# 50 mL dropping funnel for small glassware

**Who and why**
- Synthesis and teaching labs working in small flasks.
- They add a liquid by gravity, as single drops or a thin stream, and need their hands free between adjustments.

**Must fit**
- Below: flask neck, standard taper 14/20 (14.5 mm at the wide end, 20 mm long, 1:10 on diameter).
- Above: the same size, to take a stopper, septum or adapter.
- A padded clamp on the lab stand steadies it.

**Goals**
- Holds 50 mL with at least 10 mL of headroom; contents visible.
- Wide open, 50 mL of water drains in under 45 s.
- Goes from open to shut in one short hand movement. Any setting stays put, and its position can be read at a glance.
- Turning effort 50 to 200 N mm.
- No drip when shut.
- Comes apart for cleaning without tools; a worn valve doesn't scrap the vessel.

**Limits**
- Height up to 220 mm; mass up to 90 g.
- Nothing further than 40 mm from the neck's axis, because other ware stands alongside.

**Environment**
- Water, ethanol, acetone, other solvents and acids. No grease near the sample.
- Atmospheric pressure, 0 to 110 °C.
- Autoclaved at 121 °C; may be taken apart for this.

**Business**
- 3,000 a year, made in batches.
- Making cost up to €40.
- Maker: a scientific glassblowing shop with a small plastics section. Each joint between glass tubes is skilled handwork. Plastic mouldings thicker than 4.5 mm come out with sinks.

---

## What the brief comes down to

The vessel is simple; the valve is the problem. It must seal without grease, meter drops, hold its setting and survive solvents. The working loads are small: a hand moment of up to 200 N mm, plus whatever force keeps the valve tight. Glass also has to survive that sealing force for years.

## Choosing the valve, the air path and the vessel's shape

| Question | Option | Verdict |
|---|---|---|
| Valve | Ground glass plug | Needs grease: out |
| | Needle valve | Finest drops, but several turns to shut: out |
| | Tapered PTFE plug, quarter turn | Chosen: greaseless, and the taper takes up wear |
| Air inlet | Side arm past the valve | Works under a tight stopper, but adds two hand-made glass joints |
| | Open top socket | Chosen on cost; a stopper must be vented while dosing |
| Reservoir for 60 mL | 30 mm tube | About 100 mm of cylinder, using nearly all of the 220 mm height |
| | 50 mm tube | Short, but hangs over the valve handle |
| | 38 mm tube | Chosen |

## Vessel from tip to socket

The 38 mm tube has a 1.6 mm wall, so it holds 0.95 mL per mm. About 61 mm of straight cylinder gives 58 mL, and the shaped ends bring it to about 75 mL. A 2.5 mm wall would add 13 g in the straight part (96 mm² × 61 mm × 2.23 g/cm³) and several more in the ends, which together break the 90 g limit.

The ground cone starts 7.5 mm above the tip, so liquid leaves clear of the ground face. The tip is slanted at 30° so that drops gather at one point. The valve axis is 61 mm up, 33.5 mm above the flask's rim. An upright handle reaching 19.5 mm down leaves 14 mm for fingers.

## Flow, and where drops are set

The plug's bore is 2 mm. A mean head of about 55 mm gives 1.0 m/s; 1.0 m/s × 3.1 mm² × 0.65 is about 2 mL/s, or 25 s for 50 mL. A 1.5 mm bore would take about 44 s, right at the limit.

The glass ports are 3 mm, so the bore stays fully open while the plug shifts up to 0.5 mm along its axis. The openings part about 28° from fully open: 16° for half the port and 12° for half the plug's mouth. Drops are set in the last few degrees before that. At 90°, 62° of solid PTFE, or 6 mm of arc, separates each port from the bore.

## Keeping soft PTFE tight

The seat follows the standard 11/25 stopcock: 11 mm at the bore, 25 mm long, taper 1:5. Plug and glass touch over 23 mm.

A nut on the plug's tail pulls the plug in. Tightened straight onto a washer, it would lose its pull as PTFE creeps, so an O-ring sits between them as a spring. Squeezed 0.4 mm of its 2.4 mm cord (17%), it should pull with about 40 N, an estimate to be tested.

- Force on the seat: 40 N / 0.1 = 400 N, or 0.5 MPa over π × 11 × 23 mm.
- Turning moment: 400 N × 0.045 × 5.5 mm ≈ 100 N mm, plus about 10 at the washer. This friction also holds the setting.
- Glass barrel: at least 2.7 mm of wall between the rims. Its hoop stress is about 1.4 MPa at the bore. Even three times that at the ports is below the 7 MPa usual for lasting load, up to a pull of about 67 N. Nothing yet stops the nut from being tightened past that, so a stop has to be added before release.

The plug's cone stops 1.5 mm short of the washer, so it can be drawn in without bottoming. A flat on the tail turns the washer with the plug. The washer slips on the glass, and its drag can't unwind the nut.

## A handle that is not PTFE

Cutting plug and handle in one piece would need rod about 39 mm across instead of 14 mm, nearly eight times the PTFE. The cost aim speaks against that. A separate red polypropylene bar goes through the plug's head, parallel to the bore, so it shows the setting.

It is 39 mm long. With the valve shut, its ends reach about 32 mm from the neck's axis. Pushed at one end only, 200 N mm means 10.3 N and about 5 MPa in the 6 mm arm, low for polypropylene.

The bar's 7.1 mm seat is pressed into a 7 mm hole until it stands on a 6.6 mm land. A 6.9 mm barb snaps out below, stretching the land by 4.5%.

## Pieces and how they are made

| Piece | Material | Process | What it asks of the shape |
|---|---|---|---|
| Body | Borosilicate glass 3.3 | Shaped and joined from tubes, annealed, then ground; barrel bore lapped | Round forms, blended joints, lead-ins at the ground bores |
| Plug | PTFE | Turned from rod, then milled | Both cross holes parallel, drilled in one set-up |
| Handle | PP | Turned in two chuckings; at 7.1 mm it is too thick to mould | Solid and round |
| Washer | PTFE | Laser-cut from 2 mm sheet, tumbled | One thickness, round inside corners |
| Nut | PP | Injection moulded with an unscrewing core | Draft, wall up to 4.1 mm behind the thread |
| O-ring 6.3 × 2.4 | FKM | Bought | Stock size |

Stock tube avoids a glass mould at 3,000 a year. The nut is worth moulding because its grip and thread come out of one shot.

## Putting it together

1. Press the handle into the plug's head until the barb snaps out.
2. Slide the plug into the barrel from the wide end.
3. Add the washer, flat to flat, then the O-ring.
4. Screw on the nut until it touches the O-ring, then about a third of a turn more; the plug must still turn smoothly.
5. Test with water, slacken the nut and pack.

## Heat is the valve's weak side

From 20 to 110 °C the PTFE grows about 0.13 mm on diameter while the glass hardly moves. At 1:5, that pushes the bore 0.6 mm outwards. The O-ring's squeeze would rise from 0.4 to over 0.8 mm, about 35%. The user must therefore ease the nut by about a third of a turn for 110 °C and take it up again in the cold. Forgotten in the heat, this can crack the barrel and spill hot acid; forgotten in the cold, the valve drips. Before release, a longer, softer spring, tested hot and cold, must therefore take the O-ring's place, so that the nut can be left alone from 0 to 110 °C; it costs more parts and reach. Its force, its travel and a material that stands acid have to be worked out. So does whether the growing plug slides outwards at all: at 1:5 it does so only while friction on the seat stays below 0.1. The 0.045 reckoned above is for a plug being turned, not for one left still in the heat, and if it jams, neither a spring nor an eased nut saves the barrel. The model still has the O-ring.

## Check against the brief

| Target | Verdict |
|---|---|
| 14/20 below and above | Met below: 14.5 mm at the wide end, 20 mm long, 1:10; above, the size is met, but the lead-in leaves 19.5 of the 20 mm to bear, so the taper's 14.5 mm plane must move 0.5 mm below the rim |
| 50 mL plus 10 mL, visible | Met: about 75 mL, clear glass |
| 50 mL in under 45 s | To be tested; about 25 s estimated. At 110 °C the port covers 0.1 mm of the bore's edge |
| Single drops; no drip when shut | To be tested |
| Short movement, readable position | Met: 90°, handle parallel to bore |
| 50 to 200 N mm, holds its setting | To be tested; about 110 estimated |
| Tool-free cleaning, replaceable valve | Met: finger nut, removable plug |
| Height 220 mm | Met: 195 mm |
| Mass 90 g | Met: about 75 g |
| Reach 40 mm | Met: about 32 mm, handle crosswise |
| Liquids, no grease | Met for the sample's path, glass and PTFE only; the O-ring comes off before an acetone rinse, which swells it |
| 0 to 110 °C | Missed: the valve holds only with the nut reset at the working temperature, and if the hot plug jams, the barrel can crack even then |
| Autoclave, 121 °C | Met when taken apart: polypropylene, the first to melt, does so at about 160 °C; assembled, the growing plug could crack the barrel |
| €40 | Not costed; served by the plain air path, stock tube and separate handle. The glassblowing hours, plastic parts and nut mould must be priced before release |

Two more points stay open. Flow stalls under a tight stopper or septum: the buyer must be asked whether a vented one will do, or else the side arm has to be added. And the clamp is needed: a 10 N knock at the top of an unclamped funnel puts about 14 MPa into the stem, so the instructions must call for it.

design.py (build123d, millimetres) builds the pieces and their assembly, and ends with product, the parts list, where each made piece names the folder of its shop programs. Its other words: bodies: what moves as one, the first standing still; joins: how the copies of a body hold; joints: a tree, each at 0 in the pose drawn; after: joints that move first; holds_by: the pair that keeps a setting, or hand, or load; order: each copy with the way it comes from, and how far; show: about six seconds of the product at work; stands: false if it is held, hung or bolted down; mounted: what a wall, door or bench holds; comes_out: pulls right out; yearly: how many are made in a year; spec: the ratings, loads, sizes and flows of such a product.

FILE: design.py
"""Cylindrical dropping funnel, 50 mL, with 14/20 joints and a PTFE stopcock."""

from math import cos, radians, sin, sqrt, tan

from build123d import *


# Standard taper 14/20 (ASTM E676): the cone below and the socket above
JOINT_D = 14.5
JOINT_LENGTH = 20
JOINT_TAPER = 1 / 10
LEAD_IN = 0.5

# Glass body, from the drip tip up
TIP_D = 11
TIP_BORE = 8
TIP_SLANT = 30
TIP_EDGE = 0.7
CONE_Z = 7.5
BULB_D = 13
BULB_BORE = 10
BULB_Z = 38.5
WAIST_Z = 42
STEM_D = 10.5
STEM_BORE = 5.5
COCK_Z = 61
PORT_D = 3  # wider than the plug's bore, which moves along as the plug beds in
PORT_REACH = 8
NECK_Z = 81
NECK_BORE = 6.5
NECK_R = 1.5
BELLY_D = 28
BELLY_Z = 87.5
BELLY_R = 25
HIP_Z = 96
HIP_R = 12
RESERVOIR_D = 38
WALL = 1.6
SHOULDER_Z = 168
SHOULDER_R = 13
SOCKET_Z = 173.5
SOCKET_WALL = 2.5
LIP_D = 21.5
LIP_HEIGHT = 4.5
LIP_R = 1.8
HEIGHT = 195
STEP = 0.8  # small steps, and the radius at their roots
BLEND_R = 4

# Stopcock 11/25, taper 1:5 (ASTM E911); x runs along the plug, from its bore
PLUG_D = 11
PLUG_TAPER = 1 / 5
BARREL_END = 12.5
BARREL_WALL = 2.7
SEAL_R = 2.5
SMALL_RIM_D = 17
SMALL_RIM_X = -8
SMALL_RIM_R = 1.8
LARGE_RIM_D = 20.5
LARGE_RIM_X = 6.5
LARGE_RIM_R = 2.8
RIM_RAMP = 1.6
RIM_ROOT_R = 3

# Plug
TAIL_END = -28.5
TAIL_CHAMFER = 0.8
CENTRE_D = 2  # 60 degree centre hole for the tailstock
TAIL_ROOT_R = 0.5
THREAD_D = 6.35
THREAD_PITCH = 1.27
FLAT = 2.3  # from the axis down to the flat that keys the washer
TAPER_START = -11  # short of the washer, so that the nut can draw the plug in
PLUG_PRESS = 0.006  # on the diameter: how far the PTFE gives under the O-ring's 40 N
BORE_D = 2
BORE_MOUTH_D = 2.5  # both mouths are countersunk, so that no burr runs on the glass
GROOVE_X = 14.5
GROOVE_D = 9.5
GROOVE_R = 1
HEAD_D = 13.6
HEAD_END = 31
HEAD_R = 1.2
HANDLE_X = 24.5
SEAT_D = 7  # the handle's hole: a seat above, a recess for the barb below
LAND_D = 6.6  # the land between them, which lets the beads pass and holds the handle both ways
LAND_TOP = -1.5
LAND_BOTTOM = -5.5

# Handle
HANDLE_LENGTH = 39
HANDLE_PRESS = 0.1
SEAT_LEAD_IN = 0.6
SEAT_EDGE = 0.1
BARB = 0.15  # a side over the land: as far as the closed PTFE head can stretch
BARB_PLAY = 0.1
BARB_CREST = 0.4
ARM_D = 6
ARM_START = 9
ARM_END_D = 5.4
ARM_END_R = 2.6
BEADS = [(11.5, 6.6), (15.5, 6.1)]  # place and diameter
BEAD_R = 0.7
BEAD_FLANK = 35
BEAD_ROOT_R = 0.4

# Washer, O-ring and nut
WASHER_D = 14.5
WASHER_THICK = 2
WASHER_PLAY = 0.1  # a side
WASHER_CORNER_R = 0.5
WASHER_EDGE = 0.3
RING_BORE = 6.3
RING_CORD = 2.4
RING_SQUEEZE = 0.4
RING_SQUEEZE_TIGHT = 0.6
NUT_D = 14.5
NUT_LENGTH = 6.5
NUT_CHAMFER = 1.2
NUT_LEAD_IN = 0.3
FLUTES = 6
FLUTE_R = 2
FLUTE_DEPTH = 0.8
FLUTE_EDGE = 0.8
NUT_ANGLE = -15
DRAFT = 1

TIP_Z = TIP_EDGE - TIP_EDGE / tan(radians(TIP_SLANT))  # the point of the slant, before it is rounded
COCK = (0, 0, COCK_Z)
CENTRE_DEPTH = CENTRE_D / 2 / tan(radians(30))
CONE_TOP = CONE_Z + JOINT_LENGTH
THROAT_Z = SOCKET_Z - WALL
WASHER_X = -BARREL_END - WASHER_THICK
RING_X = WASHER_X - (RING_CORD - RING_SQUEEZE) / 2
NUT_FACE = WASHER_X - (RING_CORD - RING_SQUEEZE)
NUT_X = NUT_FACE - NUT_LENGTH / 2


def taper_r(x):
    """Radius of the plug, and of the barrel's bore, at x."""
    return (PLUG_D + PLUG_TAPER * x) / 2


def joint_r(depth):
    """Radius of a ground joint, that far from its wide end."""
    return (JOINT_D - JOINT_TAPER * depth) / 2


def section(corners, plane=Plane.XZ):
    """A half section on plane from its corners (r, z); a third number rounds that corner."""
    with BuildSketch() as sketch:
        Polygon(*[c[:2] for c in corners], align=None)
        for r, z, radius in (c for c in corners if len(c) == 3):
            fillet(sketch.vertices().sort_by_distance((r, z, 0))[0], radius)
    return plane * sketch.face()


def to_axis(corners):
    """An outline closed square to the axis at both ends."""
    return [(0, corners[0][1]), *corners, (0, corners[-1][1])]


def inset(corners, wall):
    """The rounded corners between the first and the last, one wall further in."""
    moved = []
    for a, b, c in zip(corners, corners[1:], corners[2:]):
        u, v = (Vector(q[1] - p[1], p[0] - q[0]).normalized() for p, q in ((a, b), (b, c)))
        corner = Vector(b[:2]) - (u + v) * wall / (1 + u.dot(v))
        moved.append((corner.X, corner.Y, b[2] - wall))
    return moved


RESERVOIR = [
    (STEM_D / 2, NECK_Z, NECK_R),
    (BELLY_D / 2, BELLY_Z, BELLY_R),
    (RESERVOIR_D / 2, HIP_Z, HIP_R),
    (RESERVOIR_D / 2, SHOULDER_Z, SHOULDER_R),
    (joint_r(HEIGHT - SOCKET_Z) + SOCKET_WALL, SOCKET_Z, NECK_R),
]


def body_outside(stock=0):
    """Corners of the glass from the tip up; stock lies on the ground cone."""
    return [
        (TIP_D / 2, TIP_Z),
        (TIP_D / 2, CONE_Z - STEP, STEP),
        (joint_r(JOINT_LENGTH) + stock, CONE_Z),
        (joint_r(0) + stock, CONE_TOP),
        (BULB_D / 2, CONE_TOP + STEP, STEP),
        (BULB_D / 2, BULB_Z, BLEND_R),
        (STEM_D / 2, WAIST_Z, BLEND_R),
        *RESERVOIR,
        (joint_r(LIP_HEIGHT) + SOCKET_WALL, HEIGHT - LIP_HEIGHT, STEP),
        (LIP_D / 2, HEIGHT - LIP_HEIGHT + STEP, LIP_R),
        (LIP_D / 2, HEIGHT, LIP_R),
    ]


def body_inside(stock=0):
    """Corners of the room from the tip up; stock lies in the ground socket."""
    return [
        (TIP_BORE / 2, TIP_Z),
        (TIP_BORE / 2, CONE_Z, BLEND_R),
        (BULB_BORE / 2, CONE_TOP, BLEND_R),
        (BULB_BORE / 2, BULB_Z - STEP, BLEND_R),
        (STEM_BORE / 2, WAIST_Z - STEP, BLEND_R),
        (PORT_D / 2, COCK_Z - PORT_REACH, BLEND_R),
        (PORT_D / 2, COCK_Z + PORT_REACH, BLEND_R),
        (NECK_BORE / 2, NECK_Z + WALL / 3, BLEND_R),
        *inset(RESERVOIR, WALL),
        (joint_r(HEIGHT - THROAT_Z) - stock, THROAT_Z, WALL),
        (joint_r(LEAD_IN) - stock, HEIGHT - LEAD_IN),
        (joint_r(0) + LEAD_IN, HEIGHT),
    ]


def barrel_outside():
    """Corners (r, x) of the barrel and its two beaded rims, from the small end."""
    return [
        (SMALL_RIM_D / 2, -BARREL_END, SMALL_RIM_R),
        (SMALL_RIM_D / 2, SMALL_RIM_X - RIM_RAMP, SMALL_RIM_R),
        (taper_r(SMALL_RIM_X) + BARREL_WALL, SMALL_RIM_X, RIM_ROOT_R),
        (taper_r(LARGE_RIM_X) + BARREL_WALL, LARGE_RIM_X, RIM_ROOT_R),
        (LARGE_RIM_D / 2, LARGE_RIM_X + RIM_RAMP, LARGE_RIM_R),
        (LARGE_RIM_D / 2, BARREL_END, LARGE_RIM_R),
    ]


def barrel_inside(stock=0):
    """Corners (r, x) of the barrel's bore and its two lead-ins; stock lies in the taper."""
    return [
        (taper_r(-BARREL_END) + LEAD_IN, -BARREL_END),
        (taper_r(LEAD_IN - BARREL_END) - stock, LEAD_IN - BARREL_END),
        (taper_r(BARREL_END - LEAD_IN) - stock, BARREL_END - LEAD_IN),
        (taper_r(BARREL_END) + LEAD_IN, BARREL_END),
    ]


def make_body():
    across = Plane(COCK, x_dir=(0, 0, 1), z_dir=(0, 1, 0))
    cock = Axis(COCK, (1, 0, 0))
    slant = Plane((-TIP_D / 2, 0, TIP_Z), z_dir=(-sin(radians(TIP_SLANT)), 0, cos(radians(TIP_SLANT))))
    with BuildPart() as body:
        revolve(section(to_axis(body_outside())), Axis.Z)
        # Barrel with its rims, the seals that blend it into neck and stem, and its bore
        revolve(section(to_axis(barrel_outside()), across), cock)
        fillet(body.edges().filter_by(GeomType.BSPLINE), SEAL_R)
        revolve(section(to_axis(barrel_inside()), across), cock, mode=Mode.SUBTRACT)
        # Room, from the tip through both ports to the socket
        revolve(section(to_axis(body_inside())), Axis.Z, mode=Mode.SUBTRACT)
        # Drip tip, slanted and fire-polished
        split(bisect_by=slant)
        fillet(body.faces().sort_by(Axis.Z).filter_by(slant)[0].edges(), TIP_EDGE)
    return body.part


def plug_outline():
    """Corners (r, x) of the plug, from its tail to its head."""
    root = GROOVE_D / 2 - GROOVE_R * (sqrt(2) - 1)  # where the groove's flanks meet
    return [
        (THREAD_D / 2 - TAIL_CHAMFER, TAIL_END),
        (THREAD_D / 2, TAIL_END + TAIL_CHAMFER),
        (THREAD_D / 2, TAPER_START, TAIL_ROOT_R),
        (taper_r(TAPER_START) + PLUG_PRESS / 2, TAPER_START),
        (taper_r(BARREL_END) + PLUG_PRESS / 2, BARREL_END),
        (root, GROOVE_X, GROOVE_R),
        (HEAD_D / 2, GROOVE_X + HEAD_D / 2 - root, HEAD_R),
        (HEAD_D / 2, HEAD_END, HEAD_R),
    ]


def make_plug():
    along = Plane((0, 0, 0), x_dir=(0, 0, 1), z_dir=(0, 1, 0))
    with BuildPart() as plug:
        revolve(section([(0, TAIL_END + CENTRE_DEPTH), (CENTRE_D / 2, TAIL_END), *plug_outline(), (0, HEAD_END)], along), Axis.X)
        with Locations(Plane.XY.offset(PLUG_D / 2), Plane.YX.offset(PLUG_D / 2)):
            CounterSinkHole(BORE_D / 2, BORE_MOUTH_D / 2, counter_sink_angle=90)
        # The handle's hole is parallel to the bore, so that the handle shows the setting
        with Locations((HANDLE_X, 0, 0)):
            Hole(LAND_D / 2)
        for floor, way in ((LAND_TOP, 1), (LAND_BOTTOM, -1)):
            with BuildSketch(Plane((HANDLE_X, 0, floor))):
                Circle(SEAT_D / 2)
            extrude(amount=way * HEAD_D, mode=Mode.SUBTRACT)
        with Locations((TAPER_START, 0, -FLAT)):
            Box(TAPER_START - TAIL_END, PLUG_D, PLUG_D, align=(Align.MAX, Align.CENTER, Align.MAX), mode=Mode.SUBTRACT)
    return plug.part


def arm_outline():
    """Corners (r, z) of the handle's upper arm with its two beads, from its root to its end."""
    end, flank = HANDLE_LENGTH / 2, radians(BEAD_FLANK)
    slope = (ARM_END_D - ARM_D) / 2 / (end - ARM_START)
    corners = [(ARM_D / 2, ARM_START, BLEND_R)]
    for z, d in BEADS:
        foot, peak = ARM_D / 2 + slope * (z - ARM_START), d / 2 + BEAD_R * (1 / cos(flank) - 1)
        half = (peak - foot) / tan(flank)
        corners += [(foot - slope * half, z - half, BEAD_ROOT_R), (peak, z, BEAD_R), (foot + slope * half, z + half, BEAD_ROOT_R)]
    return [*corners, (ARM_END_D / 2, end, ARM_END_R)]


def handle_middle():
    """Corners (r, z) of the handle inside the plug's head, from below."""
    seat_r, barb_r, catch = (SEAT_D + HANDLE_PRESS) / 2, LAND_D / 2 + BARB, LAND_BOTTOM - BARB_PLAY
    waist_r = (LAND_D + HANDLE_PRESS) / 2
    return [
        # The barb passes the seat freely and snaps out under the land
        (barb_r, catch - BARB_CREST),
        (barb_r, catch),
        # The waist fills the land, which stays a little wider once the barb has passed
        (waist_r, catch),
        (waist_r, LAND_TOP),
        # The seat is pressed in until its shoulder stands on the land
        (seat_r - SEAT_EDGE, LAND_TOP),
        (seat_r, LAND_TOP + SEAT_LEAD_IN),
        (seat_r, HEAD_D / 2),
    ]


def make_handle():
    lower_arm = [(r, -z, radius) for r, z, radius in reversed(arm_outline())]
    with BuildPart() as handle:
        revolve(section(to_axis([*lower_arm, *handle_middle(), *arm_outline()])), Axis.Z)
    return handle.part


def make_washer():
    with BuildPart() as washer:
        Cylinder(WASHER_D / 2, WASHER_THICK, align=(Align.CENTER, Align.CENTER, Align.MIN))
        fillet(washer.edges().filter_by(GeomType.CIRCLE), WASHER_EDGE)
        # D-hole on the plug's flat
        with BuildSketch() as hole:
            Circle(THREAD_D / 2 + WASHER_PLAY)
            split(bisect_by=Plane.YZ.offset(FLAT + WASHER_PLAY), keep=Keep.BOTTOM)
            fillet(hole.vertices().group_by(Axis.X)[-1], WASHER_CORNER_R)
        extrude(amount=WASHER_THICK, mode=Mode.SUBTRACT)
    return washer.part


def make_ring():
    # Drawn round, reaching into washer and nut by its squeeze; it really flattens
    with BuildPart() as ring:
        Torus((RING_BORE + RING_CORD) / 2, RING_CORD / 2)
    return ring.part


def make_nut():
    r, bore, half = NUT_D / 2, THREAD_D / 2, NUT_LENGTH / 2
    with BuildPart() as nut:
        with BuildSketch() as grip:
            Circle(r)
            with PolarLocations(r + FLUTE_R - FLUTE_DEPTH, FLUTES):
                Circle(FLUTE_R, mode=Mode.SUBTRACT)
            fillet(grip.vertices(), FLUTE_EDGE)
        extrude(amount=half)
        draft(nut.faces().filter_by(GeomType.CYLINDER), Plane.XY, DRAFT)
        # Threaded bore, its lead-in, and the chamfer of the rim
        revolve(section([(bore, 0), (bore, half - NUT_LEAD_IN), (bore + NUT_LEAD_IN, half), (r - NUT_CHAMFER, half), (r - NUT_CHAMFER + half, 0)]), Axis.Z, mode=Mode.INTERSECT)
        mirror(about=Plane.XY)
    return nut.part


if __name__ == "__main__":
    assembly = Compound(children=[
        Location((0, 0, 0)) * make_body(),  # Body-1
        Location((0, 0, COCK_Z)) * make_plug(),  # Plug-1
        Location((HANDLE_X, 0, COCK_Z)) * make_handle(),  # Handle-1
        Location((WASHER_X, 0, COCK_Z), (0, 90, 0)) * make_washer(),  # Washer-1
        Location((RING_X, 0, COCK_Z), (0, 90, 0)) * make_ring(),  # O-ring-1
        Location((NUT_X, 0, COCK_Z), (0, 90, NUT_ANGLE)) * make_nut(),  # Nut-1
    ])

# Travels: the nut until it is tight and until it leaves the O-ring; then nut, ring and plug until each is free
NUT_TIGHT = round(360 * (RING_SQUEEZE_TIGHT - RING_SQUEEZE) / THREAD_PITCH)
NUT_TOUCH = -round(360 * RING_SQUEEZE / THREAD_PITCH)
NUT_OFF = -round(360 * (NUT_FACE - TAIL_END) / THREAD_PITCH)
RING_OFF = TAIL_END - RING_X - RING_CORD
PLUG_OUT = BARREL_END - TAIL_END + 1

AXIS = {"at": COCK, "axis": [1, 0, 0]}
HANDLE_GRIP = {"grip": "Handle-1", "at": [HANDLE_X, 0, COCK_Z + ARM_START], "hold": "Body-1"}
NUT_GRIP = {"grip": "Nut-1", "at": [NUT_X, 0, COCK_Z + NUT_D / 2], "hold": "Handle-1"}
COCK_DRAG = [["Plug-1", "Body-1"], ["Washer-1", "Body-1"], "O-ring-1"]
NUT_DRAG = [["Nut-1", "O-ring-1"], ["Nut-1", "Plug-1"]]
RESERVOIR_GRIP = {"grip": "Body-1", "at": [0, -RESERVOIR_D / 2, (HIP_Z + SHOULDER_Z) / 2]}

product = {
    "name": "Dropping funnel, 50 mL, 14/20",
    "yearly": 3000,
    "pieces": {
        "Body": {"folder": "body", "material": "borosilicate glass 3.3", "finish": "clear"},
        "Plug": {"folder": "plug", "material": "PTFE", "finish": "white plastic",
                 "threads": [{"male": True, "d": THREAD_D, "pitch": THREAD_PITCH, "from": [TAIL_END, 0, 0], "to": [WASHER_X, 0, 0]}]},
        "Handle": {"folder": "handle", "material": "PP", "finish": "#b5101e plastic"},
        "Washer": {"folder": "washer", "material": "PTFE", "finish": "white plastic"},
        "O-ring": {"bought": f"ORING {RING_BORE}x{RING_CORD}", "material": "rubber FKM", "finish": "black rubber"},
        "Nut": {"folder": "nut", "material": "PP", "finish": "#b5101e plastic",
                "threads": [{"male": False, "d": THREAD_D, "pitch": THREAD_PITCH, "from": [0, 0, -NUT_LENGTH / 2], "to": [0, 0, NUT_LENGTH / 2]}]},
    },
    "bodies": {"glass": ["Body-1"], "plug": ["Plug-1", "Handle-1"], "washer": ["Washer-1"], "ring": ["O-ring-1"], "nut": ["Nut-1"]},
    "joins": [["Handle-1", "Plug-1", "press"], ["Handle-1", "Plug-1", "snap"]],
    "joints": [
        # Plug and keyed washer turn as one, all round, with O-ring and nut on
        {"name": "cock", "type": "hinge", "on": "glass", "moves": "washer", **AXIS, "holds_by": ["Plug-1", "Body-1"]},
        {"name": "plug", "type": "slide", "on": "washer", "moves": "plug", **AXIS, "range": [0, PLUG_OUT], "comes_out": True, "after": {"nut": NUT_OFF, "ring": RING_OFF}},
        # The nut has no stop: its range ends where the O-ring is squeezed by a quarter
        {"name": "nut", "type": "screw", "on": "plug", "moves": "nut", **AXIS, "pitch": THREAD_PITCH, "range": [NUT_OFF, NUT_TIGHT], "comes_out": True, "holds_by": ["Nut-1", "O-ring-1"]},
        # With the nut off the O-ring can also turn
        {"name": "ring", "type": "slide", "on": "plug", "moves": "ring", **AXIS, "range": [RING_OFF, 0], "comes_out": True, "after": {"nut": NUT_OFF}},
    ],
    "order": [
        {"put": ["Body-1"]},
        {"group": "key", "steps": [{"put": ["Plug-1"]}, {"put": ["Handle-1"], "from": [0, 0, 1], "travel": 30}]},
        {"put": ["@key"], "from": [1, 0, 0], "travel": PLUG_OUT},
        {"put": ["Washer-1"], "from": [-1, 0, 0], "travel": 18},
        {"put": ["O-ring-1"], "from": [-1, 0, 0], "travel": 22},
        {"put": ["Nut-1"], "from": [-1, 0, 0], "travel": 26},
    ],
    "show": [{"move": {"cock": 90}, "seconds": 1.5}, {"move": {"cock": 25}, "seconds": 1.5}, {"move": {"cock": 0}, "seconds": 1}, {"move": {"cock": 180}, "seconds": 2}],
    # It stands in a flask's neck, steadied by a clamp
    "stands": False,
    "mounted": ["Body-1"],
    "spec": {
        "size": [HEAD_END - TAIL_END, RESERVOIR_D, HEIGHT],
        "grams": 75,
        "mates": [["Body-1", "NS 14/20 cone"], ["Body-1", "NS 14/20 socket"]],
        "wetted": ["Body-1", "Plug-1"],
        # It is autoclaved at 121 C only in pieces, and the O-ring is taken off before a rinse in acetone
        "meets": ["water", "ethanol", "acetone", "solvents", "acid", "autoclave"],
        # What the valve's parts bear; PTFE grows more than glass, so the nut is set at the working temperature
        "range_c": [0, 110],
        "flows": [{"of": "water", "bar": 0.015, "in": [0, 0, HEIGHT - 2], "out": [0, 0, CONE_Z], "open": {"cock": 0}, "shut": {"cock": 90}, "bore": BORE_D}],
        "loads": [{"joint": "cock", "newton_metres": 0.2}],
        # The ground joints' forces are set by the hand; the other curves follow from the O-ring's 40 N and from friction; turning is in N mm
        "acts": [
            {"act": "snug the nut", "joint": "nut", "from": NUT_TOUCH, "to": 0, **NUT_GRIP, "by": NUT_DRAG,
             "curve": [[NUT_TOUCH, 3], [NUT_TOUCH / 2, 25], [0, 70]], "source": "worked"},
            {"act": "shut the stopcock", "joint": "cock", "from": 0, "to": 90, **HANDLE_GRIP, "by": COCK_DRAG,
             "curve": [[0, 0], [2, 120], [6, 100], [90, 100]], "source": "worked"},
            {"act": "ground joint: seat the cone in a flask", "mate": "NS 14/20 socket", "from": 0, "to": CONE_TOP, **RESERVOIR_GRIP, "by": ["ground taper"],
             "curve": [[0, 0], [CONE_TOP - 0.5, 0], [CONE_TOP, 10]], "source": "usual value"},
            {"act": "ground joint: seat a vented adapter in the socket", "mate": "NS 14/20 cone", "from": 0, "to": JOINT_LENGTH, "hold": "Body-1", "by": ["ground taper"],
             "curve": [[0, 0], [JOINT_LENGTH - 0.5, 0], [JOINT_LENGTH, 8]], "source": "usual value"},
            {"act": "open the stopcock to dose", "joint": "cock", "from": 90, "to": 0, **HANDLE_GRIP, "by": COCK_DRAG,
             "curve": [[90, 0], [88, 120], [84, 100], [0, 100]], "source": "worked"},
            {"act": "ground joint: lift off the flask", "mate": "NS 14/20 socket", "from": CONE_TOP, "to": 0, **RESERVOIR_GRIP, "by": ["ground taper"],
             "curve": [[CONE_TOP, 15], [CONE_TOP - 0.5, 0.7], [0, 0.7]], "source": "usual value"},
            {"act": "unscrew the nut", "joint": "nut", "from": 0, "to": NUT_OFF, **NUT_GRIP, "by": NUT_DRAG,
             "curve": [[0, 55], [NUT_TOUCH / 2, 20], [NUT_TOUCH, 3], [NUT_OFF, 3]], "source": "worked"},
            {"act": "slide off the O-ring", "joint": "ring", "from": 0, "to": RING_OFF, "grip": "O-ring-1", "at": [RING_X, 0, COCK_Z + RING_BORE / 2 + RING_CORD], "hold": "Handle-1",
             "by": [["O-ring-1", "Plug-1"]], "curve": [[0, 0.2], [RING_OFF + RING_CORD, 0.15], [RING_OFF, 0]], "source": "worked"},
            {"act": "pull the plug out of washer and barrel", "joint": "plug", "from": 0, "to": PLUG_OUT, "grip": "Plug-1", "at": [HEAD_END - 2, -HEAD_D / 2, COCK_Z], "hold": "Body-1",
             "by": [["Plug-1", "Body-1"], ["Plug-1", "Washer-1"]], "curve": [[0, 0.1], [0.1, 0.03], [PLUG_OUT, 0.02]], "source": "worked"},
        ],
    },
}
